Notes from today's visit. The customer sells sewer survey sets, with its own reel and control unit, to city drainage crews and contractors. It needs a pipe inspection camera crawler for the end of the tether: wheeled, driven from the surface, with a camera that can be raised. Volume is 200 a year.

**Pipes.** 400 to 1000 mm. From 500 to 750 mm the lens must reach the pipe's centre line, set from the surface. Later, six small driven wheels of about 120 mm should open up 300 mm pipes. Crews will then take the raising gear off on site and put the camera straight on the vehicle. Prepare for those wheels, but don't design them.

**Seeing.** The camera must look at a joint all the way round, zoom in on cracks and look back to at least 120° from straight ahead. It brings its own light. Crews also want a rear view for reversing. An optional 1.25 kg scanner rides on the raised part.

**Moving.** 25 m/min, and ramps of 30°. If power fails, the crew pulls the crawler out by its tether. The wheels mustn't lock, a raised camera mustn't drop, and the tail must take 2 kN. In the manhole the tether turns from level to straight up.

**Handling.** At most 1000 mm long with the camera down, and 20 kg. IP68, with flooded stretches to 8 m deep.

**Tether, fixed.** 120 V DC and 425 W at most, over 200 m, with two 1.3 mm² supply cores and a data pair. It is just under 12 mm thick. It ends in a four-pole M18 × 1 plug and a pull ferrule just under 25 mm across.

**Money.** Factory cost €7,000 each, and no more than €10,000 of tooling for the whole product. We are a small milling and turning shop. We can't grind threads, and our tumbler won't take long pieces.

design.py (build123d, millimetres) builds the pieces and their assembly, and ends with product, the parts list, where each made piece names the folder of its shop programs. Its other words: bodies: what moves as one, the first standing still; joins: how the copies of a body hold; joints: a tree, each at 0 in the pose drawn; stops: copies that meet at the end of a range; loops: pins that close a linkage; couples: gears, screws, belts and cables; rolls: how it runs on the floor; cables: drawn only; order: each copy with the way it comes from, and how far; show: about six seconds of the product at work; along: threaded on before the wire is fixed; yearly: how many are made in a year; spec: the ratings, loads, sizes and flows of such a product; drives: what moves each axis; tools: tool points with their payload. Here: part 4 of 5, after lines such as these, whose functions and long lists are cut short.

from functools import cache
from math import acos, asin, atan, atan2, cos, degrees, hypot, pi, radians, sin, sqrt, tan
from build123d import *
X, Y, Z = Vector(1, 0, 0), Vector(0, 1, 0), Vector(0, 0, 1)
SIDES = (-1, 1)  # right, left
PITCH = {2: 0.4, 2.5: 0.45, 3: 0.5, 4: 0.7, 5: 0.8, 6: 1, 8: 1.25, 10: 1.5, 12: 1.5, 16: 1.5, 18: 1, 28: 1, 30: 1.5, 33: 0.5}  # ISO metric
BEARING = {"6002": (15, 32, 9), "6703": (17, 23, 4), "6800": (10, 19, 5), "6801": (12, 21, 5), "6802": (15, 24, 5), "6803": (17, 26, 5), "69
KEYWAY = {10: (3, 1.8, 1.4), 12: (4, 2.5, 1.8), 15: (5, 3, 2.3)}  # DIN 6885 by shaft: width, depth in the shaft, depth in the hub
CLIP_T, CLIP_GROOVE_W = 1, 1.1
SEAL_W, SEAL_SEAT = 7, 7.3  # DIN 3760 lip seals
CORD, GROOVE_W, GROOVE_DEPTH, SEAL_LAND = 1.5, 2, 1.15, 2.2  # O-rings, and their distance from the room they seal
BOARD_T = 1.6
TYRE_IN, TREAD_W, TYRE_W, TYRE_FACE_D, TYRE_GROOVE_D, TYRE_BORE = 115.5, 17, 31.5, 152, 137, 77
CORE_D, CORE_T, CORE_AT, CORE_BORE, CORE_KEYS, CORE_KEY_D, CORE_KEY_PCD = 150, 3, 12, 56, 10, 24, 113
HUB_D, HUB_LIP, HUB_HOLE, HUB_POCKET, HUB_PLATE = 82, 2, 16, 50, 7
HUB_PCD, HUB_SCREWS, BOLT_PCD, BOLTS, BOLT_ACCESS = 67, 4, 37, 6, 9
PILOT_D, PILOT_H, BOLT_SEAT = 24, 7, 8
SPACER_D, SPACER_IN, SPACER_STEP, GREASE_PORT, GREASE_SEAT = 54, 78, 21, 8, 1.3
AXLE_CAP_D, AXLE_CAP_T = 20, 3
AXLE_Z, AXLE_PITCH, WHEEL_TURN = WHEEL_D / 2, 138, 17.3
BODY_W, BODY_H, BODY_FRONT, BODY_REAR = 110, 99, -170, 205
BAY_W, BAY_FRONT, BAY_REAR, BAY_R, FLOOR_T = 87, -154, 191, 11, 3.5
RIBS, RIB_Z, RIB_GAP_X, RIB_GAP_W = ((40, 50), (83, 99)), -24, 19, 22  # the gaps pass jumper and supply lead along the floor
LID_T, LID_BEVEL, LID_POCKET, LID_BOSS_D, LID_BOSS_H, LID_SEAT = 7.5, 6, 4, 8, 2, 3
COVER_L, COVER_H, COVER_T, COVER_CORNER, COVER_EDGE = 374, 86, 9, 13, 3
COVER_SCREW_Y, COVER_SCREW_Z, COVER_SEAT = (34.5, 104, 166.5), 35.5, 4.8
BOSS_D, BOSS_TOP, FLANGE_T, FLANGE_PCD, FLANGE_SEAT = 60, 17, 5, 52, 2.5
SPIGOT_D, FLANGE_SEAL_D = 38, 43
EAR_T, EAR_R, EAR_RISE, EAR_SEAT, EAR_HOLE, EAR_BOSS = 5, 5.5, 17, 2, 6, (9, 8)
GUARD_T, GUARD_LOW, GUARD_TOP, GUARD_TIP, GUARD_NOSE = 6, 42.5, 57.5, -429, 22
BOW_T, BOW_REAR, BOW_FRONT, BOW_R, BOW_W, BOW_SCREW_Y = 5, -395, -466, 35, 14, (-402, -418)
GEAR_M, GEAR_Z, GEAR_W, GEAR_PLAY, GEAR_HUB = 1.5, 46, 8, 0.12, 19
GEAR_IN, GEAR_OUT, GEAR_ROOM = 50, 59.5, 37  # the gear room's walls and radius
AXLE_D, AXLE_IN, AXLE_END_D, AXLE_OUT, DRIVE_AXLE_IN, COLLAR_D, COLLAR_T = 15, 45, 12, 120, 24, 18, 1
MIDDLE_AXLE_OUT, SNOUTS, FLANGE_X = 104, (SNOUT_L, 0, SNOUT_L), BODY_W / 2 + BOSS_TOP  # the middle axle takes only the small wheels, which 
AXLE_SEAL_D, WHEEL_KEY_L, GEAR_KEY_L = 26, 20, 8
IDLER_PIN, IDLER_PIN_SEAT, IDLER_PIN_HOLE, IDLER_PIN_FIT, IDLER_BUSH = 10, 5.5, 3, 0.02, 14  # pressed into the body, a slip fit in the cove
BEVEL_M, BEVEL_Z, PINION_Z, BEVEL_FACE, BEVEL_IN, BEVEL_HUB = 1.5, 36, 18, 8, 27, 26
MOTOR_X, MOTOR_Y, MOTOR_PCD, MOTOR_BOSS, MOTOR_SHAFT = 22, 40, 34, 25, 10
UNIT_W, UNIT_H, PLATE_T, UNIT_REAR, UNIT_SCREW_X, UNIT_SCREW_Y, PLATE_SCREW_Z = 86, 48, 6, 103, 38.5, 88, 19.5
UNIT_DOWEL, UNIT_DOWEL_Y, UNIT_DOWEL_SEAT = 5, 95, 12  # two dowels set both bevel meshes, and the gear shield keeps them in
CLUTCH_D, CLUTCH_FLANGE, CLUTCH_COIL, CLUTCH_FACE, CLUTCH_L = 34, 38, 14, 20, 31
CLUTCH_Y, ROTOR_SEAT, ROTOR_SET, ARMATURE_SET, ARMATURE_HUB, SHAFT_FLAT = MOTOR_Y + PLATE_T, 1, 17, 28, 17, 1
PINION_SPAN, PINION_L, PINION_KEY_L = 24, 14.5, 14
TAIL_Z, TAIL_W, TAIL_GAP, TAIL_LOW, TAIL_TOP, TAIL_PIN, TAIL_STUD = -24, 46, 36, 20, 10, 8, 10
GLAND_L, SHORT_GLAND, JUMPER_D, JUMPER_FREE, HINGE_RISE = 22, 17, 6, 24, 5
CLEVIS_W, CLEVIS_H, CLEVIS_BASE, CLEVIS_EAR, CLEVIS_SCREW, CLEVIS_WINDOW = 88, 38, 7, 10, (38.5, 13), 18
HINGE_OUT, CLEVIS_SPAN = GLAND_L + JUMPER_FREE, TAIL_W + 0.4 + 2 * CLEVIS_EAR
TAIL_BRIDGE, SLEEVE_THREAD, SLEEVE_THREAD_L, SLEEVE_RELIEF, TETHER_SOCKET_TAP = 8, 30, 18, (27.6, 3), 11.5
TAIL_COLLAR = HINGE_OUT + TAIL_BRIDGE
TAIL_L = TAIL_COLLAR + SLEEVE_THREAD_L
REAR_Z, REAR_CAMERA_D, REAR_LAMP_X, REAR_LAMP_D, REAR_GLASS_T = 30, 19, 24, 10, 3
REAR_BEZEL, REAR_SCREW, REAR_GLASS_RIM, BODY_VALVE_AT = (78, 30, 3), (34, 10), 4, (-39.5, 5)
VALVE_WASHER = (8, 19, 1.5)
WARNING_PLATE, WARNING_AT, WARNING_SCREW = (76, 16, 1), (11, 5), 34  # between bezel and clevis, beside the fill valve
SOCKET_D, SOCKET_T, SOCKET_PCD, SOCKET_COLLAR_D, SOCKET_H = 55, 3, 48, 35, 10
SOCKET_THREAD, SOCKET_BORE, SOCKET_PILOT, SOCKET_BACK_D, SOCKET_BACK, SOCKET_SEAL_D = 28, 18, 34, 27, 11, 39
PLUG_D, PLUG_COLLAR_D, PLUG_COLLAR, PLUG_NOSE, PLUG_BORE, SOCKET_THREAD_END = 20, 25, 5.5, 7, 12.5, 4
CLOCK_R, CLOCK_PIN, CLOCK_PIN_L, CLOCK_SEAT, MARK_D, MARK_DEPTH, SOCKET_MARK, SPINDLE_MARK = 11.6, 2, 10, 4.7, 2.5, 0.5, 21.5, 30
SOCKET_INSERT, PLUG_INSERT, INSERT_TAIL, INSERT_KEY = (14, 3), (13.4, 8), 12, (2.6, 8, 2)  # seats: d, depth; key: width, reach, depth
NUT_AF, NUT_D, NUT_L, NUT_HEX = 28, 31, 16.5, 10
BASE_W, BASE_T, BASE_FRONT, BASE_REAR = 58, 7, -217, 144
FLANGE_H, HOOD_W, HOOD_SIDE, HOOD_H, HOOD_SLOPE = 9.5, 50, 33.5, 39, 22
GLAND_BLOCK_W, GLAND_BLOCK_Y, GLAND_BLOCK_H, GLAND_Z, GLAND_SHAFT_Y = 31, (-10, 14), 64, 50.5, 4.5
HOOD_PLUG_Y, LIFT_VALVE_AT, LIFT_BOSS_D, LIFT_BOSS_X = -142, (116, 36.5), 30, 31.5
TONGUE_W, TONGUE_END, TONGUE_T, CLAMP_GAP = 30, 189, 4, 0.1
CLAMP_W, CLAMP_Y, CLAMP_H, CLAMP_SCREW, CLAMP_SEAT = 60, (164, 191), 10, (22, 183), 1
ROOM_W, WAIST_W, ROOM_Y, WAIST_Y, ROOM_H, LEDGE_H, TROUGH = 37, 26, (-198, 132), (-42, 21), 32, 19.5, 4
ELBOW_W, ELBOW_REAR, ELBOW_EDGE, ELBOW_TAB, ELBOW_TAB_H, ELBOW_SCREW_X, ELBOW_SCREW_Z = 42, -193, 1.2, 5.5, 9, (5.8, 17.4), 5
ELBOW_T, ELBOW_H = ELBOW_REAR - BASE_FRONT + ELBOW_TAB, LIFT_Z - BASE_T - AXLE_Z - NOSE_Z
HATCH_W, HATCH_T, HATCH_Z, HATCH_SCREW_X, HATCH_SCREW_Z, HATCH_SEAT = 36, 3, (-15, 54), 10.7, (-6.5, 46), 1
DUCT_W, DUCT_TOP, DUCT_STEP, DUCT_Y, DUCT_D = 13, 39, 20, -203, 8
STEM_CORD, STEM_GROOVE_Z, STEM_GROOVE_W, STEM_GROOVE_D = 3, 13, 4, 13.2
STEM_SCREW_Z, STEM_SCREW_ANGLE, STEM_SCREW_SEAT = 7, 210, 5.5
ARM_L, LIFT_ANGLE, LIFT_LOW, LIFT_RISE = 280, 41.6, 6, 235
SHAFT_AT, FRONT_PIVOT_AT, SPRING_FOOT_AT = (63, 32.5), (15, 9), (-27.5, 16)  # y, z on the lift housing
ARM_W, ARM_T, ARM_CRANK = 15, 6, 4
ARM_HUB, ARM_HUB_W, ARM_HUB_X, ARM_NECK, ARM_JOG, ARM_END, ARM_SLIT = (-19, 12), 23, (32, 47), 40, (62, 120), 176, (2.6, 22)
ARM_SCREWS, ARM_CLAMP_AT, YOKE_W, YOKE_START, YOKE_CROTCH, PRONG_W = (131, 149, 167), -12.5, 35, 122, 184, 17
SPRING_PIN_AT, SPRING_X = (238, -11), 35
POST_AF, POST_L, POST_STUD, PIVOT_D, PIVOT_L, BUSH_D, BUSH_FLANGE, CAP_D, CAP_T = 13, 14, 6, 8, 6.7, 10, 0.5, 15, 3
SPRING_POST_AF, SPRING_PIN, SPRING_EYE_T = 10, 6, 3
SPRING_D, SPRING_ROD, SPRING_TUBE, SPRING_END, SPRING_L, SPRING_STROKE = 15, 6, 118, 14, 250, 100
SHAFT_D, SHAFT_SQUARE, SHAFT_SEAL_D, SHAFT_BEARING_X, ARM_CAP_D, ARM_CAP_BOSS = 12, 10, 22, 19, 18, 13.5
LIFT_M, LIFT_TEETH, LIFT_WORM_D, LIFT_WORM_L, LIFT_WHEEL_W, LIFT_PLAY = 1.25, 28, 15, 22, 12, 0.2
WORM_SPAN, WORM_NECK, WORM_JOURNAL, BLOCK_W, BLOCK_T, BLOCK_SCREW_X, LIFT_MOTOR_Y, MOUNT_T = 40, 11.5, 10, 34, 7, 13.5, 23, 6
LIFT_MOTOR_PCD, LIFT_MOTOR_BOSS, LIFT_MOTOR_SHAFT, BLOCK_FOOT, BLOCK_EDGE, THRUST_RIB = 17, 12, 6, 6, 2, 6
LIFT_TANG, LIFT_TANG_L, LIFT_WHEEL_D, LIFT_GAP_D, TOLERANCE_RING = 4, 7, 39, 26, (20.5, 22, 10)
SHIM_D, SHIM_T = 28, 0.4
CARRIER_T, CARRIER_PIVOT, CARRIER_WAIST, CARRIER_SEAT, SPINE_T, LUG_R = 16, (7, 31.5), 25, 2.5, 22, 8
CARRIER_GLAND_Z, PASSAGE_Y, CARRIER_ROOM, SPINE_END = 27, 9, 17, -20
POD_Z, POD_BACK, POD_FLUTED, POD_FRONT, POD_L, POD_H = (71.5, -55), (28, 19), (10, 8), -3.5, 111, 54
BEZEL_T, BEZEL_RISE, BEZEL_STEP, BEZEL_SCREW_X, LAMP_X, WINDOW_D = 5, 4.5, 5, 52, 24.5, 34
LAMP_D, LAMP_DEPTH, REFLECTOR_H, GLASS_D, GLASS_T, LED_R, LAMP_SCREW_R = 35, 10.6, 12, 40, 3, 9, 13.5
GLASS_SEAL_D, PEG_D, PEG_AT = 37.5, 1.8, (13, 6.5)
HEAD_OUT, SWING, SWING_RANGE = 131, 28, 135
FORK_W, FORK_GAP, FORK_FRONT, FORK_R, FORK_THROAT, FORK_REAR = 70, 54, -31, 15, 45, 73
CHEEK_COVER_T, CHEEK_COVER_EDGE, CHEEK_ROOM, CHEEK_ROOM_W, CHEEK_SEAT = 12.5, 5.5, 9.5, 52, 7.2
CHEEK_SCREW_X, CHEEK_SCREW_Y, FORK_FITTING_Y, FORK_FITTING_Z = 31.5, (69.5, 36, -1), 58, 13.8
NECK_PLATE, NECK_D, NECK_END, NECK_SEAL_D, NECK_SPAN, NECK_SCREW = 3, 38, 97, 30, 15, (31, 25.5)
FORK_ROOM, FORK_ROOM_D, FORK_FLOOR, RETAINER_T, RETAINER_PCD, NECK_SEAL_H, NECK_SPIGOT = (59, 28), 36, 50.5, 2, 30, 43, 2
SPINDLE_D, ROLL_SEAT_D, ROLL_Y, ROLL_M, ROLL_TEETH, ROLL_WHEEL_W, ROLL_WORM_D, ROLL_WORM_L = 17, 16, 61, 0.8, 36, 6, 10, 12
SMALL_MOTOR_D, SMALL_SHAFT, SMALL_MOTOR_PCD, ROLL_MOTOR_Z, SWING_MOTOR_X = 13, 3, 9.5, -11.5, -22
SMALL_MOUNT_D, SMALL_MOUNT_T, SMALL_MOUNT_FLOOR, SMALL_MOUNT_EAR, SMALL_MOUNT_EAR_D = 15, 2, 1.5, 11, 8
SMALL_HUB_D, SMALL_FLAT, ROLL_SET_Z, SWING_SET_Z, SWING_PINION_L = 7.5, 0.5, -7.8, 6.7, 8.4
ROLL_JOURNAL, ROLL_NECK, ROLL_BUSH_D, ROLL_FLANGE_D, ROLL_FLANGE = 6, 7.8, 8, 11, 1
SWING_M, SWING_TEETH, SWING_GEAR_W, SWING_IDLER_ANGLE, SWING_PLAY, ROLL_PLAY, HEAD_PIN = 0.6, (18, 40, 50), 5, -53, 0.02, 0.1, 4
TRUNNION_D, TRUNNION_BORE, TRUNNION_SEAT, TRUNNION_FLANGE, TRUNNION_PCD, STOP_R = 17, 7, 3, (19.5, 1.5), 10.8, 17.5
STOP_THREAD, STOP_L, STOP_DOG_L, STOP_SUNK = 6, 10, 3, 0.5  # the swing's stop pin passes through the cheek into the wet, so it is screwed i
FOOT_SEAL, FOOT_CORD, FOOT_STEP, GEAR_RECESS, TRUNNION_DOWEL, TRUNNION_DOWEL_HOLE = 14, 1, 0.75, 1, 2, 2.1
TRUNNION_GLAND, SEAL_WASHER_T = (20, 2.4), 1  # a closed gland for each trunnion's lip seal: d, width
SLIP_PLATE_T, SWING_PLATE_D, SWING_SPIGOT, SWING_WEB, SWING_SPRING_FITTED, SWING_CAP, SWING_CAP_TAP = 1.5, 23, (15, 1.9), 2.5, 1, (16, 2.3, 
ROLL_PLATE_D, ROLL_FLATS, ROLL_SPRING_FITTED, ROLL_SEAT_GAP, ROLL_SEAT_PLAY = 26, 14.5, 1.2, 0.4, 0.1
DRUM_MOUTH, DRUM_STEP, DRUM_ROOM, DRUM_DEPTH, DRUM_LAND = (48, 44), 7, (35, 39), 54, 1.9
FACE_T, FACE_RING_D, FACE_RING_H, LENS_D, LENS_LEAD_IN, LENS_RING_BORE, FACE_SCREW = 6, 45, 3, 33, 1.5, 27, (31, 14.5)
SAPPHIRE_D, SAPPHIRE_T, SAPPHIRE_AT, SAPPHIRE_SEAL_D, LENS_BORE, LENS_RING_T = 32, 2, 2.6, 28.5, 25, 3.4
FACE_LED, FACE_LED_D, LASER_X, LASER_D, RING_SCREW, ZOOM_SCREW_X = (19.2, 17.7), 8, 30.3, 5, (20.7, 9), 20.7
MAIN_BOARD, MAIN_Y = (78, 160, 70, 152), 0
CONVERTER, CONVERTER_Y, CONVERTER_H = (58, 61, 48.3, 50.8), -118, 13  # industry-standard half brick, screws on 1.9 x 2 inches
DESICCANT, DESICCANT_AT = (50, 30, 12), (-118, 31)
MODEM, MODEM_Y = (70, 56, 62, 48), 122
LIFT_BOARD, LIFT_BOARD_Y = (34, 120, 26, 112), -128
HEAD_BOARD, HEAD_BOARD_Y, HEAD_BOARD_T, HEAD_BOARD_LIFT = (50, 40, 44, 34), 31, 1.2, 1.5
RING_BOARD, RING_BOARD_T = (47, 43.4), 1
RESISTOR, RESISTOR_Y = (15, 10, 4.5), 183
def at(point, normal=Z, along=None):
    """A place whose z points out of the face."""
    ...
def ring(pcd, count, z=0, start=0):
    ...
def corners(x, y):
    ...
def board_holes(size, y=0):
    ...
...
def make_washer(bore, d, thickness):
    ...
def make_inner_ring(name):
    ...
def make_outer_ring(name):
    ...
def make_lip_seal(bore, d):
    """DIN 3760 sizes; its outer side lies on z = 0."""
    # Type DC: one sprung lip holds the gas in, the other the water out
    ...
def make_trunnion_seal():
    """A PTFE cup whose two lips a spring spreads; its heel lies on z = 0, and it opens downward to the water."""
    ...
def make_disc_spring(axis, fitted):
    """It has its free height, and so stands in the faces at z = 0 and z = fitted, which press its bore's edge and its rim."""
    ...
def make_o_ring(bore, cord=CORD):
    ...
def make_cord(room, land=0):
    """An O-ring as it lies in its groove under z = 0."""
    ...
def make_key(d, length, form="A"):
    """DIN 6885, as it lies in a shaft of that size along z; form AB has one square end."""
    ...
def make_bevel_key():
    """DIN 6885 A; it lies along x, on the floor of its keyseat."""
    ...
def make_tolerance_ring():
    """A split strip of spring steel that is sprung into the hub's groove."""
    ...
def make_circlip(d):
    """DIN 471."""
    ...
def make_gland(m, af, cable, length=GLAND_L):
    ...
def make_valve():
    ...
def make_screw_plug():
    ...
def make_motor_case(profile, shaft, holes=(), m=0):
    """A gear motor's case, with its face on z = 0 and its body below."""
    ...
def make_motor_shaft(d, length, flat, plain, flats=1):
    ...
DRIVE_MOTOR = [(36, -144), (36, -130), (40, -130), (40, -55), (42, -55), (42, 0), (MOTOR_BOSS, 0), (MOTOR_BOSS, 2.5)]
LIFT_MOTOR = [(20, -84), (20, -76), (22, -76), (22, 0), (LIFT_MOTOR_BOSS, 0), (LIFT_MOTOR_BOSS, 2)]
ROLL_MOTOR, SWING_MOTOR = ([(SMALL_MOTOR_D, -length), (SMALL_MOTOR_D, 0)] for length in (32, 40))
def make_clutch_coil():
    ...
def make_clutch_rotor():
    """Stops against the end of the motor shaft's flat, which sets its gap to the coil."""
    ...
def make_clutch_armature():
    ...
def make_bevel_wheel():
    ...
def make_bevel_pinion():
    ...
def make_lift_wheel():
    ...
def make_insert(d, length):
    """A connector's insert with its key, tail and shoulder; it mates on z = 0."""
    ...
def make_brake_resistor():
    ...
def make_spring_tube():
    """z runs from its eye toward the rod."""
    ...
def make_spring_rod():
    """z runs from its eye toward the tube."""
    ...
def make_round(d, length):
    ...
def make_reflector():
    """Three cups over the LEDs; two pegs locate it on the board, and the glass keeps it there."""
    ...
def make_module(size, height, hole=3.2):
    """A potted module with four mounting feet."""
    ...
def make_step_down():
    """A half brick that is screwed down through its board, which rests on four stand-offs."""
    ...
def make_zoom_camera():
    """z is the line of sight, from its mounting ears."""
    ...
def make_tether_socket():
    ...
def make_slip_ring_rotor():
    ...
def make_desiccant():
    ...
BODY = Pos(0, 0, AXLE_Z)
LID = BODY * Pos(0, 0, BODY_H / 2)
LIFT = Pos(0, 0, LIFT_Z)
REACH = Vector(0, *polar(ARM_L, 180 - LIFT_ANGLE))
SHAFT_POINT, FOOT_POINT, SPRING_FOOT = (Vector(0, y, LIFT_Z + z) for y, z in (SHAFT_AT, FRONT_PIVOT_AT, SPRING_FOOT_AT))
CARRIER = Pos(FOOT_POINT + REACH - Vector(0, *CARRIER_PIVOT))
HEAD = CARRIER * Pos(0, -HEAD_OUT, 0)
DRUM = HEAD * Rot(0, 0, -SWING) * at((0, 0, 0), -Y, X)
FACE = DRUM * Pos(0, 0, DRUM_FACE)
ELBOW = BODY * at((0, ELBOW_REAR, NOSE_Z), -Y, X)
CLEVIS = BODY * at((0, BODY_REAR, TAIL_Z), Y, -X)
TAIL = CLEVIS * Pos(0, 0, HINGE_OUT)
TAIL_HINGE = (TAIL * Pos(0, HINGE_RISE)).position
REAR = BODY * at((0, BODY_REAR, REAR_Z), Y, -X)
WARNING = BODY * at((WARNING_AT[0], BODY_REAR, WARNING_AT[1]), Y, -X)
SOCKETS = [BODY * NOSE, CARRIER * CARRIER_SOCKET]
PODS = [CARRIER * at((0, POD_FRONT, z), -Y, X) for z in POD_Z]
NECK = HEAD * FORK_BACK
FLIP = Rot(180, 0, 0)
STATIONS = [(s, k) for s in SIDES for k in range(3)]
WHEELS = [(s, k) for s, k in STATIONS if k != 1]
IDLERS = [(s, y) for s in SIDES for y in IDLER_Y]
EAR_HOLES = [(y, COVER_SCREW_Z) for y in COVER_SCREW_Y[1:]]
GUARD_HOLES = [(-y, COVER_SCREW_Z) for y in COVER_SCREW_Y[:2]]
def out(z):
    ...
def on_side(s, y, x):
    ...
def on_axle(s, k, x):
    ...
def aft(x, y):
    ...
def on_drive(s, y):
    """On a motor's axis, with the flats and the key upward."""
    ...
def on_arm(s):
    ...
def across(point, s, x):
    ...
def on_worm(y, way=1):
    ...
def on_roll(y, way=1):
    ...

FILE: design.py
def meshed():
    """The swing gears, each turned so that its gap meets the tooth of the next one toward the drum."""
    teeth, centres, angles = [SWING_TEETH[k] for k in (2, 1, 1, 0)], SWING_TRAIN[::-1], [-SWING]
    for a, b, za, zb in zip(centres, centres[1:], teeth, teeth[1:]):
        line = degrees(atan2(b.Y - a.Y, b.X - a.X))
        angles.append(line + 180 + 180 / zb - (angles[-1] - line) * za / zb)
    return [HEAD * Pos(p.X, p.Y, FORK_W / 2) * Rot(0, 0, angle) for p, angle in zip(SWING_TRAIN, angles[::-1])]


SWING_GEARS = meshed()
SPRING_TOP = (on_arm(-1) * Pos(*SPRING_PIN_AT)).position
SPRING_WAY = (SPRING_FOOT - SPRING_TOP).normalized()
LIFT_WORM = LIFT * at((0, SHAFT_AT[0], LIFT_WORM_Z), -Y, Z) * Rot(0, 0, (270 - LIFT_ANGLE - ARM_CRANK) * LIFT_TEETH)
ROLL_WORM = HEAD * at((ROLL_WORM_X, ROLL_Y, 0), Z, -X)
POSTS = [across(point, s, BASE_W / 2) for point in (FOOT_POINT, FOOT_POINT + REACH) for s in SIDES]
CAPS = [p * out(POST_L + PIVOT_L) for p in POSTS] + [across(SHAFT_POINT + REACH, s, TOP_PIN_L / 2) for s in SIDES]
SPRING_ENDS = [across(point, s, SPRING_X + SPRING_EYE_T / 2 + 0.1) for point in (SPRING_FOOT, SPRING_TOP) for s in SIDES]
TRUNNIONS = [DRUM * foot for foot in TRUNNION_FEET]
SWING_GEAR = TRUNNIONS[0] * out(TRUNNION_TOP - GEAR_RECESS)
REAR_GLASSES = [REAR * Pos(x, 0, -REAR_GLASS_T) for x, _ in REAR_WINDOWS]
GLASSES = [p * Pos(s * LAMP_X, 0) for p in PODS for s in SIDES]
O_RING_AT = out(CORD / 2 - GROOVE_DEPTH)
PINION_BEARINGS = [aft(s * MOTOR_X, UNIT_REAR - y) for s in SIDES for y in (PINION_SPAN, BEARING["6900"][2])]
WORM_BEARINGS = [on_worm(SHAFT_AT[0] + s * WORM_SPAN / 2, s) for s in SIDES]

ROLL_BEARINGS = [NECK * out(z) for z in (-NECK_SPIGOT, NECK_SPAN - BEARING["6803"][2])]
SWING_BEARINGS = [HEAD * c * out(-BEARING["6703"][2]) for c in CHEEKS]
SWING_MOTOR_AT, ROLL_MOTOR_AT = HEAD * SWING_MOUNT * out(-SMALL_MOUNT_T), ROLL_WORM * out(ROLL_MOTOR_Z)
VALVES = [BODY * at((BODY_VALVE_AT[0], BODY_REAR, BODY_VALVE_AT[1]), Y), LIFT * at((-BASE_W / 2, *LIFT_VALVE_AT), -X), HEAD * at((-FORK_W / 2, FORK_FITTING_Y, FORK_FITTING_Z), -X)]
LIFT_MOTOR_AT = on_worm(LIFT_MOTOR_Y)
DRIVE_MOTOR_HOLES = ring(MOTOR_PCD, 4, 0, 45)

if __name__ == "__main__":
    def copies(piece, places):
        return [piece.moved(place) for place in places]

    assembly = Compound(children=[
        BODY * make_body(),  # Body-1
        LID * make_lid(),  # Lid-1
        LID * make_cord(bay(), SEAL_LAND),  # Lid seal-1
        *copies(make_screw(4, 10), [LID * p * out(LID_SEAT) for p in LID_SCREWS]),  # Lid screw
        *copies(make_side_cover(), [on_side(s, 0, BODY_W / 2) for s in SIDES]),  # Side cover
        *copies(make_cord(gear_room(), SEAL_LAND), [on_side(s, 0, BODY_W / 2) for s in SIDES]),  # Side seal
        *copies(make_screw(4, 12), [on_side(s, y, BODY_W / 2 + COVER_SEAT) * Pos(0, z) for s in SIDES for y, z in COVER_SCREWS if (y, z) not in EAR_HOLES + GUARD_HOLES]),  # Cover screw
        *copies(make_wheel_flange(), [on_side(s, AXLE_Y[k], FLANGE_X) for s, k in WHEELS]),  # Wheel flange
        *copies(make_middle_flange(), [on_side(s, 0, FLANGE_X) for s in SIDES]),  # Middle flange
        *copies(make_o_ring(FLANGE_SEAL_D - CORD), [on_side(s, AXLE_Y[k], FLANGE_X) * O_RING_AT for s, k in STATIONS]),  # Flange seal
        *copies(make_screw(2.5, 8), [on_side(s, AXLE_Y[k], FLANGE_X + FLANGE_T - FLANGE_SEAT) * p for s, k in STATIONS for p in FLANGE_SCREWS]),  # Flange screw
        *copies(make_ear(), [on_side(s, sum(COVER_SCREW_Y[1:]) / 2, BODY_W / 2 + COVER_T) * Pos(0, COVER_SCREW_Z) for s in SIDES]),  # Ear
        *copies(make_screw(4, 18), [on_side(s, y, BODY_W / 2 + COVER_T + EAR_SEAT) * Pos(0, z) for s in SIDES for y, z in EAR_HOLES]),  # Ear screw
        *copies(make_guard_bar(), [BODY * Pos(s * GUARD_X, 0) for s in SIDES]),  # Guard bar
        *copies(make_screw(4, 22), [on_side(s, y, GUARD_X + GUARD_T / 2) * Pos(0, z) for s in SIDES for y, z in GUARD_HOLES]),  # Guard screw
        BODY * Pos(0, BOW_REAR, GUARD_TOP - BOW_T) * make_guard_bow(),  # Guard bow-1
        *copies(make_sunk_screw(3, 8), [BODY * Pos(0, BOW_REAR, GUARD_TOP - BOW_T) * p for p in BOW_SCREWS]),  # Bow screw

        *copies(make_axle(), [on_axle(s, 0, GEAR_IN) for s in SIDES]),  # Axle
        *copies(make_middle_axle(), [on_axle(s, 1, GEAR_IN) for s in SIDES]),  # Middle axle
        *copies(make_drive_axle(), [on_axle(s, 2, GEAR_IN) for s in SIDES]),  # Drive axle
        *copies(make_axle_gear(), [on_axle(s, k, GEAR_IN + GEAR_SEAT - GEAR_W) for s, k in STATIONS]),  # Axle gear
        *copies(make_key(AXLE_D, GEAR_KEY_L, "AB"), [on_axle(s, k, GEAR_KEY_AT) for s, k in STATIONS]),  # Gear key
        *copies(make_inner_ring("6802"), [on_axle(s, k, AXLE_IN) for s, k in STATIONS]),  # Body bearing inner
        *copies(make_outer_ring("6802"), [on_axle(s, k, AXLE_IN) for s, k in STATIONS]),  # Body bearing outer
        *copies(make_inner_ring("6002"), [on_axle(s, k, GEAR_OUT + SNOUTS[k]) for s, k in STATIONS]),  # Cover bearing inner
        *copies(make_outer_ring("6002"), [on_axle(s, k, GEAR_OUT + SNOUTS[k]) for s, k in STATIONS]),  # Cover bearing outer
        *copies(make_lip_seal(AXLE_D, AXLE_SEAL_D), [on_axle(s, k, FLANGE_X + FLANGE_T + SNOUTS[k] - SEAL_SEAT + SEAL_W) * FLIP for s, k in STATIONS]),  # Axle seal
        *copies(make_idler(), [on_side(s, y, (GEAR_IN + GEAR_OUT - GEAR_W) / 2) * Rot(0, 0, 180 / GEAR_Z - WHEEL_TURN) for s, y in IDLERS]),  # Idler
        *copies(make_idler_bush(), [on_side(s, y, GEAR_IN + 0.1) for s, y in IDLERS]),  # Idler bush
        *copies(make_idler_pin(), [on_side(s, y, GEAR_IN - IDLER_PIN_SEAT) for s, y in IDLERS]),  # Idler pin
        *copies(make_bevel_wheel(), [on_axle(s, 2, MOTOR_X) for s in SIDES]),  # Bevel wheel
        *copies(make_bevel_key(), [on_axle(s, 2, BEVEL_KEY_AT) * at((AXLE_D / 2 - KEYWAY[AXLE_D][1], 0, 0), X, Z) for s in SIDES]),  # Bevel key
        *copies(make_circlip(AXLE_D), [on_axle(s, 2, BEVEL_IN - CLIP_T) for s in SIDES]),  # Bevel circlip

        aft(0, MOTOR_Y) * make_motor_plate(),  # Motor plate-1
        *copies(make_motor_case(DRIVE_MOTOR, MOTOR_SHAFT, DRIVE_MOTOR_HOLES, 3), [aft(s * MOTOR_X, MOTOR_Y) for s in SIDES]),  # Drive motor
        *copies(make_motor_shaft(MOTOR_SHAFT, 25, SHAFT_FLAT, PLATE_T + ROTOR_SEAT), [on_drive(s, MOTOR_Y) for s in SIDES]),  # Drive motor shaft
        *copies(make_sunk_screw(3, 12), [aft(0, MOTOR_Y) * p for p in MOTOR_SCREWS]),  # Motor screw
        *copies(make_clutch_coil(), [aft(s * MOTOR_X, CLUTCH_Y) for s in SIDES]),  # Clutch coil
        *copies(make_clutch_rotor(), [on_drive(s, CLUTCH_Y) for s in SIDES]),  # Clutch rotor
        *copies(make_clutch_armature(), [on_drive(s, CLUTCH_Y) for s in SIDES]),  # Clutch armature
        *copies(make_set_screw(4, 5), [on_drive(s, CLUTCH_Y) * at((MOTOR_SHAFT / 2 - SHAFT_FLAT + 5, 0, z), X) for s in SIDES for z in (ROTOR_SET, ARMATURE_SET)]),  # Clutch set screw
        aft(0, CLUTCH_Y) * make_clutch_housing(),  # Clutch housing-1
        *copies(make_dowel(4, 12), [aft(0, MOTOR_Y + 1) * Pos(0, s * PLATE_SCREW_Z) for s in SIDES]),  # Plate dowel
        *copies(make_screw(4, 14), [aft(0, MOTOR_Y) * Pos(x, y) * FLIP for x, y in corners(UNIT_SCREW_X, PLATE_SCREW_Z)]),  # Plate screw
        *copies(make_inner_ring("6900"), PINION_BEARINGS),  # Pinion bearing inner
        *copies(make_outer_ring("6900"), PINION_BEARINGS),  # Pinion bearing outer
        *copies(make_pinion_spacer(), [p * out(BEARING["6900"][2]) for p in PINION_BEARINGS[::2]]),  # Pinion spacer
        *copies(make_pinion_shaft(), [on_drive(s, UNIT_REAR) for s in SIDES]),  # Pinion shaft
        *copies(make_circlip(MOTOR_SHAFT), [on_drive(s, UNIT_REAR + z) * Rot(0, 0, 180) for s in SIDES for z in (-PINION_SPAN - CLIP_T, PINION_CLIP)]),  # Pinion circlip
        *copies(make_bevel_pinion(), [on_drive(s, AXLE_PITCH) * FLIP for s in SIDES]),  # Bevel pinion
        *copies(make_key(MOTOR_SHAFT, PINION_KEY_L, "AB"), [on_drive(s, UNIT_REAR + PINION_KEY_AT) * FLIP for s in SIDES]),  # Pinion key
        *copies(make_screw(5, 60), [BODY * Pos(x, y, UNIT_H / 2) for x, y in UNIT_SCREWS]),  # Unit screw
        *copies(make_dowel(UNIT_DOWEL + 0.01, 60), [BODY * Pos(x, y, RIB_Z - UNIT_DOWEL_SEAT) for x, y in UNIT_DOWELS]),  # Unit dowel
        BODY * make_gear_shield(),  # Gear shield-1
        *copies(make_screw(3, 8), [BODY * Pos(x, y, UNIT_H / 2 + 2) for x, y in SHIELD_SCREWS]),  # Shield screw

        *copies(make_key(AXLE_END_D, WHEEL_KEY_L), [on_axle(s, k, WHEEL_KEY_AT) for s, k in WHEELS]),  # Wheel key
        *copies(make_wheel_spacer(), [on_axle(s, k, SPACER_IN) for s, k in WHEELS]),  # Wheel spacer
        *copies(make_grease_plug(), [on_axle(s, k, SPACER_IN) * GREASE_PLUG * out(-GREASE_SEAT) for s, k in WHEELS]),  # Grease plug
        *copies(make_axle_cap(), [on_axle(s, k, AXLE_OUT + 0.5) for s, k in WHEELS]),  # Axle cap
        *copies(make_screw(5, 14), [on_axle(s, k, AXLE_OUT + 0.5 + AXLE_CAP_T) for s, k in WHEELS]),  # Axle screw
        *copies(make_tyre(), [on_axle(s, k, TYRE_IN) for s, k in WHEELS]),  # Tyre
        *copies(make_tyre_core(), [on_axle(s, k, TYRE_IN + CORE_AT) for s, k in WHEELS]),  # Tyre core
        *copies(make_inner_hub(), [on_axle(s, k, TYRE_IN - HUB_LIP) for s, k in WHEELS]),  # Inner hub
        *copies(make_outer_hub(), [on_axle(s, k, TYRE_IN + CORE_AT + CORE_T) for s, k in WHEELS]),  # Outer hub
        *copies(make_screw(4, 30), [on_axle(s, k, TYRE_IN + TYRE_W + HUB_LIP - 4.5) * p for s, k in WHEELS for p in ring(HUB_PCD, HUB_SCREWS)]),  # Hub screw
        *copies(make_screw(5, 16), [on_axle(s, k, TYRE_IN - HUB_LIP + BOLT_SEAT) * p for s, k in WHEELS for p in ring(BOLT_PCD, BOLTS)]),  # Wheel bolt

        CLEVIS * make_clevis(),  # Clevis-1
        *copies(make_screw(5, 16), [CLEVIS * Pos(x, y, CLEVIS_BASE) for x, y in corners(*CLEVIS_SCREW)]),  # Clevis screw
        TAIL * make_tail(),  # Tail-1
        *copies(make_tail_pin(), [across(TAIL_HINGE, s, CLEVIS_SPAN / 2) for s in SIDES]),  # Tail pin
        TAIL * out(TAIL_L) * make_tether_socket(),  # Tether socket-1
        TAIL * out(TAIL_COLLAR) * make_tether_sleeve(),  # Tether sleeve-1
        *copies(make_gland(12, 14, JUMPER_D), [CLEVIS, TAIL * out(HINGE_OUT) * FLIP]),  # Jumper gland
        REAR * make_rear_bezel(),  # Rear bezel-1
        *copies(make_screw(3, 8), [REAR * Pos(x, y, REAR_BEZEL[2]) for x, y in corners(*REAR_SCREW)]),  # Rear screw
        WARNING * make_warning_plate(),  # Warning plate-1
        *copies(make_screw(3, 6), [WARNING * Pos(s * WARNING_SCREW, 0, WARNING_PLATE[2]) for s in SIDES]),  # Warning screw
        REAR * out(-REAR_GLASS_T - 24) * make_round(REAR_CAMERA_D, 24),  # Rear camera-1
        REAR_GLASSES[0] * make_round(REAR_CAMERA_D + 2 * REAR_GLASS_RIM, REAR_GLASS_T),  # Rear window-1
        REAR_GLASSES[0] * O_RING_AT * make_o_ring(REAR_CAMERA_D + REAR_GLASS_RIM - CORD),  # Rear window seal-1
        *copies(make_round(REAR_LAMP_D, 14), [REAR * Pos(s * REAR_LAMP_X, 0, -REAR_GLASS_T - 14) for s in SIDES]),  # Rear LED
        *copies(make_round(REAR_LAMP_D + 2 * REAR_GLASS_RIM, REAR_GLASS_T), REAR_GLASSES[1:]),  # Rear LED window
        *copies(make_o_ring(REAR_LAMP_D + REAR_GLASS_RIM - CORD), [p * O_RING_AT for p in REAR_GLASSES[1:]]),  # Rear LED seal
        *copies(make_valve(), VALVES),  # Fill valve
        *copies(make_washer(*VALVE_WASHER), VALVES),  # Valve washer
        *copies(make_screw_plug(), [LIFT * Pos(0, HOOD_PLUG_Y, HOOD_H), CARRIER * Pos(0, PASSAGE_Y, POD_Z[0] + POD_H / 2), HEAD * at((-FORK_W / 2, FORK_FITTING_Y, -FORK_FITTING_Z), -X)]),  # Screw plug
        LID * Pos(0, MAIN_Y, -LID_BOSS_H) * FLIP * make_main_board(),  # Main board-1
        *copies(make_screw(3, 6), [LID * Pos(x, y, -LID_BOSS_H - BOARD_T) * FLIP for x, y in LID_BOSSES[:4]]),  # Main board screw
        LID * Pos(0, CONVERTER_Y, -LID_BOSS_H) * FLIP * make_module(CONVERTER, CONVERTER_H),  # Converter-1
        LID * Pos(0, MODEM_Y, -LID_BOSS_H) * FLIP * make_module(MODEM, 12),  # Modem-1
        *copies(make_screw(3, 8), [LID * Pos(x, y, -LID_BOSS_H - 3) * FLIP for x, y in LID_BOSSES[4:]]),  # Module screw
        LID * Pos(0, RESISTOR_Y) * FLIP * make_brake_resistor(),  # Brake resistor-1
        LID * Pos(0, RESISTOR_Y, -RESISTOR[2]) * FLIP * make_screw(3, 8),  # Resistor screw-1
        BODY * STEP_DOWN * make_step_down(),  # Step-down converter-1
        BODY * STEP_DOWN * out(CONVERTER_H) * make_supply_board(),  # Supply board-1
        *copies(make_screw(3, 20), [BODY * p * out(CONVERTER_H + BOARD_T) for p in STEP_DOWN_SCREWS]),  # Supply screw
        BODY * at((BAY_W / 2, *DESICCANT_AT), -X, Y) * make_desiccant(),  # Desiccant-1

        *copies(make_socket(), SOCKETS),  # Socket
        *copies(make_o_ring(SOCKET_SEAL_D - CORD), [p * O_RING_AT for p in SOCKETS]),  # Socket seal
        *copies(make_screw(3, 8), [p * q * out(SOCKET_T - 1.2) for p in SOCKETS for q in SOCKET_SCREWS]),  # Socket screw
        *copies(make_dowel(CLOCK_PIN, CLOCK_PIN_L), [p * Pos(0, CLOCK_R, -CLOCK_SEAT) for p in SOCKETS]),  # Clocking pin
        *copies(make_insert(*SOCKET_INSERT), [p * out(-PLUG_NOSE) * Rot(0, 180, 0) for p in SOCKETS]),  # Socket insert
        *copies(make_insert(*PLUG_INSERT), [p * out(-PLUG_NOSE) for p in SOCKETS]),  # Plug insert
        *copies(make_coupling_nut(), [p * out(PLUG_COLLAR) for p in SOCKETS]),  # Coupling nut
        *copies(make_o_ring(SOCKET_BORE - 2.5), [p * out(PLUG_GROOVE_Z + GROOVE_W / 2) for p in SOCKETS]),  # Plug seal
        SOCKETS[0] * make_elbow_plug(),  # Elbow plug-1
        ELBOW * out(STEM_GROOVE_Z + STEM_GROOVE_W / 2) * make_o_ring(STEM_GROOVE_D - 0.2, STEM_CORD),  # Stem seal-1
        ELBOW * make_elbow(),  # Elbow-1
        ELBOW * STEM_SCREW * out(-STEM_SCREW_SEAT) * make_screw(4, 8),  # Stem screw-1
        ELBOW * out(ELBOW_T - HATCH_T) * make_elbow_cover(),  # Elbow cover-1
        ELBOW * out(ELBOW_T - HATCH_T) * make_cord(duct(), SEAL_LAND),  # Elbow cover seal-1
        *copies(make_screw(2.5, 6), [ELBOW * Pos(x, y, ELBOW_T - HATCH_T + HATCH_SEAT) for x, y in HATCH_SCREWS]),  # Elbow cover screw
        LIFT * Pos(0, DUCT_Y, -BASE_T) * O_RING_AT * make_o_ring(DUCT_D + 4 - CORD),  # Duct seal-1
        *copies(make_screw(3, 10), [LIFT * p * out(-3.5) for p in DUCT_SCREWS]),  # Duct screw
        *copies(make_screw(3, 8), [ELBOW * Pos(x, ELBOW_H + BASE_T + ELBOW_SCREW_Z, ELBOW_T - 3) for x in ELBOW_SCREW_XS]),  # Elbow screw

        LIFT * make_lift_base(),  # Lift base-1
        LIFT * Pos(0, DUCT_Y, -BASE_T) * make_washer(DUCT_D - 2, DUCT_D - 0.96, BASE_T),  # Cable bush-1
        LIFT * make_lift_housing(),  # Lift housing-1
        LIFT * make_cord(lift_seal_line()),  # Lift seal-1
        *copies(make_screw(3, 8), [LIFT * p * out(BASE_T - 3.5) for p in BASE_SCREWS]),  # Base screw
        *copies(make_dowel(3, 10), [LIFT * Pos(x, y, -5.5) for x, y in BASE_DOWELS]),  # Base dowel
        LID * out(LID_T + CLAMP_GAP) * make_lift_clamp(),  # Lift clamp-1
        *copies(make_screw(4, 14), [LID * Pos(s * CLAMP_SCREW[0], CLAMP_SCREW[1], LID_T + CLAMP_GAP + CLAMP_H - CLAMP_SEAT) for s in SIDES]),  # Clamp screw
        LIFT * Pos(0, LIFT_BOARD_Y) * make_lift_board(),  # Lift board-1
        *copies(make_screw(2.5, 5), [LIFT * Pos(x, y, BOARD_T) for x, y in board_holes(LIFT_BOARD, LIFT_BOARD_Y)]),  # Lift board screw
        LIFT * at((0, GLAND_BLOCK_Y[0], GLAND_Z), -Y, X) * make_gland(16, 20, 10),  # Lift gland-1
        CARRIER * at((0, SPINE_T, CARRIER_GLAND_Z), Y, X) * make_gland(16, 20, 10, SHORT_GLAND),  # Carrier gland-1
        on_arm(-1) * make_lift_shaft(),  # Lift shaft-1
        on_arm(-1) * make_lift_hub(),  # Lift hub-1
        on_arm(-1) * make_tolerance_ring(),  # Tolerance ring-1
        on_arm(-1) * make_lift_wheel(),  # Lift wheel-1
        on_arm(-1) * LIFT_PIN * out(11) * make_spring_pin(LIFT_PIN_D, 22),  # Lift wheel pin-1

        on_arm(1) * out(ROOM_W / 2 - 8) * make_washer(SHAFT_D + 1, 26, 7),  # Lift potentiometer-1
        on_arm(1) * out(ROOM_W / 2 - 8) * make_washer(SHAFT_D - 0.04, SHAFT_D + 0.8, 7),  # Lift potentiometer rotor-1
        *copies(make_inner_ring("6801"), [on_arm(s) * out(SHAFT_BEARING_X) for s in SIDES]),  # Shaft bearing inner
        *copies(make_outer_ring("6801"), [on_arm(s) * out(SHAFT_BEARING_X) for s in SIDES]),  # Shaft bearing outer
        *copies(make_lip_seal(SHAFT_D, SHAFT_SEAL_D), [on_arm(s) * out(LIFT_BOSS_X - SEAL_SEAT + SEAL_W) * FLIP for s in SIDES]),  # Shaft seal
        LIFT_WORM * make_lift_worm(),  # Lift worm-1
        *copies(make_inner_ring("6800"), WORM_BEARINGS),  # Worm bearing inner
        *copies(make_outer_ring("6800"), WORM_BEARINGS),  # Worm bearing outer
        *copies(make_worm_block(), [on_worm(y, -s) for s, y in zip(SIDES, BLOCK_Y)]),  # Worm block
        on_worm(BLOCK_Y[2]) * make_lift_motor_mount(),  # Lift motor mount-1
        *copies(make_screw(3, 25), [LIFT * Pos(s * BLOCK_SCREW_X, y, LIFT_WORM_Z - BLOCK_FOOT) * FLIP for y in BLOCK_Y for s in SIDES]),  # Block screw
        LIFT_MOTOR_AT * make_motor_case(LIFT_MOTOR, LIFT_MOTOR_SHAFT, ring(LIFT_MOTOR_PCD, 2), 2),  # Lift motor-1
        LIFT_WORM * out(SHAFT_AT[0] - LIFT_MOTOR_Y) * FLIP * make_motor_shaft(LIFT_MOTOR_SHAFT, MOUNT_T + LIFT_TANG_L, (LIFT_MOTOR_SHAFT - LIFT_TANG) / 2, MOUNT_T, 2),  # Lift motor shaft-1
        *copies(make_screw(2, 8), [on_worm(BLOCK_Y[2]) * p * out(-2.2) for p in LIFT_MOTOR_SCREWS]),  # Lift motor screw

        *copies(make_washer(SHAFT_D + 0.1, SHIM_D, SHIM_T), [on_arm(s) * out(ARM_HUB_X[0] - SHIM_T) for s in SIDES]),  # Thrust washer
        *copies(make_rear_arm(), [on_arm(s) for s in SIDES]),  # Rear arm
        *copies(make_screw(4, 18), [on_arm(s) * ARM_CLAMP * out(-4) for s in SIDES]),  # Arm clamp screw
        *copies(make_arm_cap(), [on_arm(s) * out(ARM_HUB_X[1] - 2) for s in SIDES]),  # Arm cap
        *copies(make_sunk_screw(5, 12), [on_arm(s) * out(ARM_HUB_X[1] + 1.5) for s in SIDES]),  # Arm cap screw
        on_arm(-1) * make_yoke(),  # Yoke-1
        *copies(make_sunk_screw(4, 14), [on_arm(s) * Pos(x, 0, YOKE_W / 2 + ARM_T) for s in SIDES for x in ARM_SCREWS]),  # Yoke screw
        *copies(make_front_arm(), [across(FOOT_POINT, s, BASE_W / 2 + POST_L + BUSH_FLANGE + ARM_T / 2) for s in SIDES]),  # Front arm
        *copies(make_pivot_post(), POSTS),  # Pivot post
        *copies(make_pivot_bush(), [p * out(POST_L) for p in POSTS] + [across(SHAFT_POINT + REACH, s, YOKE_W / 2 - BUSH_FLANGE) for s in SIDES]),  # Pivot bush
        across(SHAFT_POINT + REACH, 1, 0) * make_top_pin(),  # Top pin-1
        *copies(make_pivot_cap(), CAPS),  # Pivot cap
        *copies(make_sunk_screw(4, 10), [p * out(CAP_T) for p in CAPS]),  # Pivot screw
        *copies(make_spring_post(), [across(SPRING_FOOT, s, HOOD_W / 2) for s in SIDES]),  # Spring post
        *copies(make_long_spring_post(), [across(SPRING_TOP, s, YOKE_W / 2 + ARM_T) for s in SIDES]),  # Long spring post
        *copies(make_spring_tube(), [at(SPRING_TOP + X * s * SPRING_X, SPRING_WAY, X) for s in SIDES]),  # Gas spring tube
        *copies(make_spring_rod(), [at(SPRING_FOOT + X * s * SPRING_X, -SPRING_WAY, X) for s in SIDES]),  # Gas spring rod
        *copies(make_washer(3.2, 9, 0.8), SPRING_ENDS),  # Spring washer
        *copies(make_screw(3, 6), [p * out(0.8) for p in SPRING_ENDS]),  # Spring screw

        CARRIER * make_carrier(),  # Carrier-1
        CARRIER * at((0, PASSAGE_Y, POD_Z[1] - POD_H / 2), -Z) * make_set_screw(8, 8),  # Passage plug-1
        *copies(make_lamp_board(), [p * q for p in PODS for q in LAMPS]),  # Lamp board
        *copies(make_screw(2, 5), [p * q * r * out(BOARD_T) for p in PODS for q in LAMPS for r in LAMP_SCREWS]),  # Lamp screw
        *copies(make_reflector(), [p * q * out(BOARD_T) for p in PODS for q in LAMPS]),  # Reflector
        *copies(make_glass_ring(), GLASSES),  # Glass ring
        *copies(make_round(GLASS_D, GLASS_T), [p * out(GLASS_AT) for p in GLASSES]),  # Lamp glass
        *copies(make_o_ring(GLASS_SEAL_D - CORD), [p * out(GLASS_AT + GLASS_T) * FLIP * O_RING_AT for p in GLASSES]),  # Glass seal
        *copies(make_cord(pod_seal_line()), PODS),  # Bezel seal
        *copies(make_bezel(), PODS),  # Bezel
        *copies(make_screw(3, 10), [p * Pos(s * BEZEL_SCREW_X, 0, BEZEL_T) for p in PODS for s in SIDES]),  # Bezel screw

        SOCKETS[1] * make_spindle(),  # Spindle-1
        SOCKETS[1] * out(SPINDLE_END - 20) * make_washer(4.2, PLUG_BORE - 0.1, 20),  # Slip ring-1
        SOCKETS[1] * out(SPINDLE_END) * make_slip_ring_rotor(),  # Slip ring rotor-1
        NECK * make_neck_plate(),  # Neck plate-1
        NECK * make_cord(neck_seal_line()),  # Neck seal-1
        *copies(make_screw(2.5, 8), [NECK * Pos(x, y, NECK_PLATE) for x, y in corners(*NECK_SCREW)]),  # Neck screw
        NECK * out(NECK_END - FORK_REAR - SEAL_SEAT + SEAL_W) * FLIP * make_lip_seal(PLUG_D, NECK_SEAL_D),  # Roll seal-1
        *copies(make_inner_ring("6803"), ROLL_BEARINGS),  # Roll bearing inner
        *copies(make_outer_ring("6803"), ROLL_BEARINGS),  # Roll bearing outer
        ROLL_BEARINGS[0] * out(BEARING["6803"][2]) * make_roll_spacer(),  # Roll spacer-1
        NECK * out(-NECK_SPIGOT - RETAINER_T) * make_retainer(),  # Retainer-1
        *copies(make_sunk_screw(2, 6), [NECK * p * out(-NECK_SPIGOT - RETAINER_T) * FLIP for p in RETAINER_SCREWS]),  # Retainer screw
        on_roll(ROLL_SPRING_Y + ROLL_SPRING_FITTED) * make_spring_seat(),  # Spring seat-1
        on_roll(ROLL_SPRING_Y) * make_disc_spring("roll", ROLL_SPRING_FITTED),  # Roll disc spring-1
        *copies(make_roll_plate(), [on_roll(y - SLIP_PLATE_T / 2) for y in ROLL_PLATE_Y]),  # Roll friction plate
        on_roll(ROLL_Y) * make_roll_wheel(),  # Roll wheel-1
        on_roll(ROLL_CLIP_Y, -1) * make_circlip(ROLL_SEAT_D),  # Roll circlip-1
        HEAD * make_fork(),  # Fork-1
        ROLL_WORM * out(FORK_W / 2 + ROLL_FLANGE) * FLIP * make_roll_bush(),  # Roll bush-1
        ROLL_WORM * make_roll_worm(),  # Roll worm-1
        ROLL_WORM * out(ROLL_WORM_END) * make_washer(3.2, 9, 0.8),  # Roll worm washer-1
        ROLL_WORM * out(ROLL_WORM_END + 0.8) * make_screw(3, 6),  # Roll worm screw-1
        ROLL_MOTOR_AT * make_motor_case(ROLL_MOTOR, SMALL_SHAFT, SMALL_MOTOR_SCREWS, 2),  # Roll motor-1
        ROLL_MOTOR_AT * Rot(0, 0, -90) * make_motor_shaft(SMALL_SHAFT, 14, SMALL_FLAT, 1),  # Roll motor shaft-1
        HEAD * ROLL_MOUNT * FLIP * make_roll_motor_mount(),  # Roll motor mount-1
        SWING_MOTOR_AT * make_motor_case(SWING_MOTOR, SMALL_SHAFT, SMALL_MOTOR_SCREWS, 2),  # Swing motor-1
        SWING_GEARS[0] * out(-SMALL_MOUNT_T) * make_motor_shaft(SMALL_SHAFT, 10.5, SMALL_FLAT, 1),  # Swing motor shaft-1
        SWING_MOTOR_AT * make_swing_motor_mount(),  # Swing motor mount-1
        *copies(make_sunk_screw(2, 6), [face * p * out(t) for face, t in ((ROLL_MOTOR_AT, SMALL_MOUNT_FLOOR), (SWING_MOTOR_AT, SMALL_MOUNT_T)) for p in SMALL_MOTOR_SCREWS]),  # Head motor screw
        *copies(make_sunk_screw(2.5, 8), [HEAD * p * MOUNT_EAR for p in (ROLL_MOUNT, SWING_MOUNT)]),  # Motor mount screw
        SWING_GEARS[0] * out(0.6) * make_swing_pinion(),  # Swing pinion-1
        *copies(make_set_screw(2, 3), [p * out(3 - SMALL_FLAT - (SMALL_HUB_D - SMALL_SHAFT) / 2) for p in (ROLL_WORM * ROLL_SET, SWING_GEARS[0] * out(0.6) * SWING_SET)]),  # Hub set screw
        *copies(make_swing_idler(), [p * out(0.2) for p in SWING_GEARS[1:3]]),  # Swing idler
        *copies(make_dowel(HEAD_PIN, 14), [p * out(-5.5) for p in SWING_GEARS[1:3]]),  # Swing idler pin
        SWING_GEAR * make_swing_gear(),  # Swing gear-1
        TRUNNIONS[0] * out(TRUNNION_TOP + SWING_WEB) * make_swing_plate(),  # Swing friction plate-1
        TRUNNIONS[0] * out(SWING_SPRING_Z + SWING_SPRING_FITTED) * FLIP * make_disc_spring("swing", SWING_SPRING_FITTED),  # Swing disc spring-1
        TRUNNIONS[0] * out(SPIGOT_TOP) * make_swing_cap(),  # Swing cap-1
        TRUNNIONS[0] * out(SPIGOT_TOP + SWING_CAP_L) * make_sunk_screw(3, 12),  # Swing cap screw-1
        TRUNNIONS[0] * make_drive_trunnion(),  # Drive trunnion-1
        *copies(make_screw(2, 20), [TRUNNIONS[0] * p * out(SPIGOT_TOP) for p in TRUNNION_SCREWS]),  # Drive trunnion screw
        TRUNNIONS[1] * make_trunnion(),  # Trunnion-1
        *copies(make_screw(2, 16), [TRUNNIONS[1] * p * out(TRUNNION_TOP) for p in TRUNNION_SCREWS]),  # Trunnion screw
        *copies(make_dowel(TRUNNION_DOWEL, 6), [p * TRUNNION_KEY * out(-TRUNNION_SEAT - 3) for p in TRUNNIONS]),  # Trunnion dowel
        *copies(make_o_ring(FOOT_SEAL + 0.2, FOOT_CORD), [p * out(FOOT_STEP / 2 - TRUNNION_SEAT) for p in TRUNNIONS]),  # Foot seal
        *copies(make_inner_ring("6703"), SWING_BEARINGS),  # Swing bearing inner
        *copies(make_outer_ring("6703"), SWING_BEARINGS),  # Swing bearing outer
        *copies(make_seal_washer(), [p * out(-SEAL_WASHER_T) for p in SWING_BEARINGS]),  # Seal washer
        *copies(make_trunnion_seal(), [p * out(-SEAL_WASHER_T) for p in SWING_BEARINGS]),  # Trunnion seal
        HEAD * Pos(0, STOP_R, FORK_W / 2 - STOP_SUNK) * make_swing_stop_pin(),  # Swing stop pin-1
        *copies(make_cheek_cover(), [HEAD * c for c in CHEEKS]),  # Cheek cover
        *copies(make_cord(cheek_room(), SEAL_LAND), [HEAD * c for c in CHEEKS]),  # Cheek seal
        *copies(make_screw(2.5, 12), [HEAD * c * Pos(x, y, CHEEK_SEAT) for c in CHEEKS for x, y in CHEEK_SCREWS]),  # Cheek screw
        HEAD * CHEEKS[1] * Pos(0, HEAD_BOARD_Y, HEAD_BOARD_LIFT) * make_head_board(),  # Head board-1
        *copies(make_washer(2.2, 4, HEAD_BOARD_LIFT), [HEAD * p for p in HEAD_BOARD_SCREWS]),  # Head board spacer
        *copies(make_screw(2, 6), [HEAD * p * out(HEAD_BOARD_LIFT + HEAD_BOARD_T) for p in HEAD_BOARD_SCREWS]),  # Head board screw
        DRUM * make_drum(),  # Drum-1
        FACE * out(-DRUM_STEP) * make_zoom_camera(),  # Zoom camera-1
        *copies(make_screw(2, 5), [FACE * Pos(s * ZOOM_SCREW_X, 0, 1.5 - DRUM_STEP) for s in SIDES]),  # Zoom screw
        FACE * make_faceplate(),  # Faceplate-1
        FACE * make_cord(drum_mouth(), DRUM_LAND),  # Face seal-1
        *copies(make_screw(2.5, 8), [FACE * Pos(x, y, FACE_T - 2.2) for x, y in corners(*FACE_SCREW)]),  # Face screw
        FACE * out(SAPPHIRE_AT) * make_round(SAPPHIRE_D, SAPPHIRE_T),  # Lens window-1
        FACE * out(SAPPHIRE_AT) * O_RING_AT * make_o_ring(SAPPHIRE_SEAL_D - CORD),  # Lens seal-1
        FACE * out(SAPPHIRE_AT + SAPPHIRE_T) * make_lens_ring(),  # Lens ring-1
        *copies(make_round(FACE_LED_D, 2), [FACE * Pos(x, y, FACE_T - 2.3) for x, y in corners(*FACE_LED)]),  # LED window
        *copies(make_round(LASER_D, 9), [FACE * Pos(s * LASER_X, 0, -5.5) for s in SIDES]),  # Laser
        FACE * out(-RING_BOARD_T) * make_ring_board(),  # Ring board-1
        *copies(make_screw(2, 4), [FACE * Pos(x, y, -RING_BOARD_T) * FLIP for x, y in RING_SCREWS]),  # Ring board screw
    ])


# ---- The product ----
ALUMINIUM, STAINLESS, GEAR_STEEL, BRONZE, BRASS = "aluminium 6061-T6", "stainless steel 303", "case-hardening steel 16MnCr5", "phosphor bronze", "brass C360"
SHAFT_STEEL = "stainless steel 420"  # bought as tempered bar, 1.4028 QT850, yield 650, and hardened to 52 HRC under the seals
RED, SILVER = "#c4123a anodised aluminium", "aluminium"


def made(material, finish, *names, **more):
    return {name: {"folder": name.lower().replace(" ", "_"), "material": material, "finish": finish, **more} for name in names}


def bought(what, *names, **more):
    return {name: {"bought": what, **more} for name in names}


def screws(what, *names):
    return bought(what, *names, finish="stainless steel", material="stainless steel 304")


def bearing(size, name):
    return bought(f"BEARING {size}", name + " inner", name + " outer")


def hardened(what, *names):
    return bought(what, *names, material="bearing steel 100Cr6", finish="steel")


def rubber(what, *names):
    return bought(what, *names, material="rubber NBR", finish="black rubber")


def thread(d, z0, z1, male=True, xy=(0, 0)):
    return {"male": male, "d": d, "pitch": PITCH[d], "from": [*xy, z0], "to": [*xy, z1]}


def side_thread(d, x0, x1, y, z):
    return {"male": False, "d": d, "pitch": PITCH[d], "from": [x0, y, z], "to": [x1, y, z]}


def gear_motor(what, name, grams, holes=(), m=0):
    tapped = [thread(m, 0, -2.5 * m, False, (p.position.X, p.position.Y)) for p in holes]
    return {**bought(what, name, material="steel", finish="steel", grams=grams, threads=tapped), **bought(what, name + " shaft", material="steel C45", finish="steel")}


def n(name, *numbers):
    return [f"{name}-{k}" for k in numbers or (1,)]


def upto(name, last, first=1):
    return n(name, *range(first, last + 1))


def one(*names):
    return [name + "-1" for name in names]


def rings(name, *numbers):
    return n(name + " inner", *numbers) + n(name + " outer", *numbers)


def share(name, k, count):
    """The k-th set of that many copies, counted from 1."""
    return upto(name, k * count, (k - 1) * count + 1)


def way(place, local=Z):
    return tuple((place * Pos(local)).position - place.position)


def put(names, direction=None, travel=20):
    step = {"put": [names] if isinstance(names, str) else names}
    return step if direction is None else {**step, "from": tuple(direction), "travel": travel}


def lay(names):
    """An O-ring stretched into its groove."""
    return {"put": names, "in_place": "opened"}


def group(name, *steps):
    return {"group": name, "steps": list(steps)}


def hinge(name, on, point, axis, moves=None, **more):
    return {"name": name, "type": "hinge", "on": on, "moves": moves or name, "at": tuple(point), "axis": tuple(axis), **more}


def couple(follows, drive, ratio, follower, driver):
    return {"follows": follows, "drive": drive, "ratio": ratio, "between": [follower, driver]}


def pairs(first, second, how):
    return [[a, b, how] for a, b in zip(first, second * len(first) if len(second) == 1 else second)]


SLIP_RING = "capsule slip ring 12.4 mm, 8 ways, 2 A"
CLUTCH = "electromagnetic tooth clutch 34 mm, 48 V 8 W, 8 N m, spring released"
GAS_SPRING = f"gas spring with eyes 6/15, stroke {SPRING_STROKE}, length {SPRING_L}, 50 N"
pieces = {
    **made(ALUMINIUM, RED, "Body", "Lid", "Side cover", "Wheel flange", "Middle flange", "Ear", "Rear bezel", "Elbow", "Elbow cover", "Lift base", "Lift housing", "Lift clamp", "Carrier", "Fork", "Cheek cover", "Neck plate", "Drum"),
    **made(ALUMINIUM, RED, "Faceplate", threads=[thread(LENS_D, FACE_T + FACE_RING_H, SAPPHIRE_AT + 2 * PITCH[LENS_D], False)]),
    **made(ALUMINIUM, SILVER, "Guard bar", "Guard bow", "Motor plate", "Clutch housing", "Pinion spacer", "Wheel spacer", "Inner hub", "Outer hub", "Worm block", "Lift motor mount", "Rear arm", "Yoke", "Front arm", "Bezel", "Glass ring", "Retainer", "Roll spacer"),
    **made(ALUMINIUM, RED, "Clevis", threads=[side_thread(TAIL_STUD, s * CLEVIS_SPAN / 2, s * (CLEVIS_SPAN / 2 - CLEVIS_EAR), HINGE_RISE, HINGE_OUT) for s in SIDES]),
    **made(ALUMINIUM, "black anodised aluminium", "Lens ring", threads=[thread(LENS_D, 0, LENS_RING_T)]),
    **made(STAINLESS, "stainless steel", "Tail", threads=[thread(SLEEVE_THREAD, TAIL_L, TAIL_COLLAR + SLEEVE_RELIEF[1])]),
    **made(STAINLESS, "stainless steel", "Elbow plug", "Top pin", "Pivot cap", "Arm cap", "Roll worm"),
    **made(SHAFT_STEEL, "stainless steel", "Trunnion", "Axle", "Middle axle", "Drive axle", "Lift shaft", "Spindle"),
    **made(SHAFT_STEEL, "stainless steel", "Tail pin", threads=[thread(TAIL_STUD, -CLEVIS_EAR, -2.5)]),
    **made(STAINLESS, "stainless steel", "Socket", threads=[thread(SOCKET_THREAD, SOCKET_H, SOCKET_THREAD_END, False)]),
    **made(STAINLESS, "stainless steel", "Coupling nut", threads=[thread(SOCKET_THREAD, 0, NUT_L - NUT_HEX - 2)]),
    **made(STAINLESS, "stainless steel", "Pivot post", threads=[thread(POST_STUD, -8.5, -1.5)]),
    **made(STAINLESS, "stainless steel", "Spring post", "Long spring post", threads=[thread(5, -6, -1.5)]),
    **made(GEAR_STEEL, "steel", "Axle gear", "Idler", "Idler pin", "Lift worm"),
    **made("alloy steel 42CrMo4", "steel", "Pinion shaft", "Lift hub"),
    **made(BRONZE, "bronze", "Idler bush", "Pivot bush", "Roll bush", "Roll wheel"),

    **made(BRASS, "brass", "Swing pinion", "Swing idler", "Swing gear"),
    **made("aluminium 5052-H32", SILVER, "Tyre core"),
    **made("PA12", "black plastic", "Gear shield"),
    **made("rubber NR", "black rubber", "Tyre"),
    **made("FR4", "green", "Main board", "Lift board", "Head board"),
    **made("FR4", "white", "Lamp board", "Ring board"),
    **made("FR4", "green", "Supply board"),
    **made(STAINLESS, "stainless steel", "Tether sleeve", threads=[thread(SLEEVE_THREAD, 0, SLEEVE_THREAD_L, False)]),
    **made(STAINLESS, "stainless steel", "Axle cap", "Spring seat", "Swing cap", "Seal washer"),
    **made(SHAFT_STEEL, "stainless steel", "Drive trunnion"),
    **made("stainless steel 304", "stainless steel", "Roll friction plate", "Swing friction plate", "Warning plate"),
    **made(ALUMINIUM, SILVER, "Roll motor mount", "Swing motor mount"),
    **gear_motor("planetary gear motor 42 mm, 48 V 90 W, 30:1, 100 rpm, 6.5 N m, encoder", "Drive motor", 820, DRIVE_MOTOR_HOLES, 3),
    **gear_motor("planetary gear motor 22 mm, 24 V 15 W, 104:1, 28 rpm, 1.5 N m, shaft 6 with two flats, encoder", "Lift motor", 150, ring(LIFT_MOTOR_PCD, 2), 2),
    **gear_motor("planetary gear motor 13 mm, 12 V 2 W, 30:1, 240 rpm, 0.06 N m, encoder", "Roll motor", 22, SMALL_MOTOR_SCREWS, 2),
    **gear_motor("planetary gear motor 13 mm, 12 V 1.5 W, 275:1, 16 rpm, 0.2 N m, encoder", "Swing motor", 27, SMALL_MOTOR_SCREWS, 2),
    **bought(CLUTCH, "Clutch coil", material="steel", finish="blackened steel", grams=60),
    **bought(CLUTCH, "Clutch rotor", material="steel", finish="steel", grams=45, threads=[side_thread(4, (CLUTCH_D - 1) / 2, MOTOR_SHAFT / 2 - SHAFT_FLAT, 0, ROTOR_SET)]),
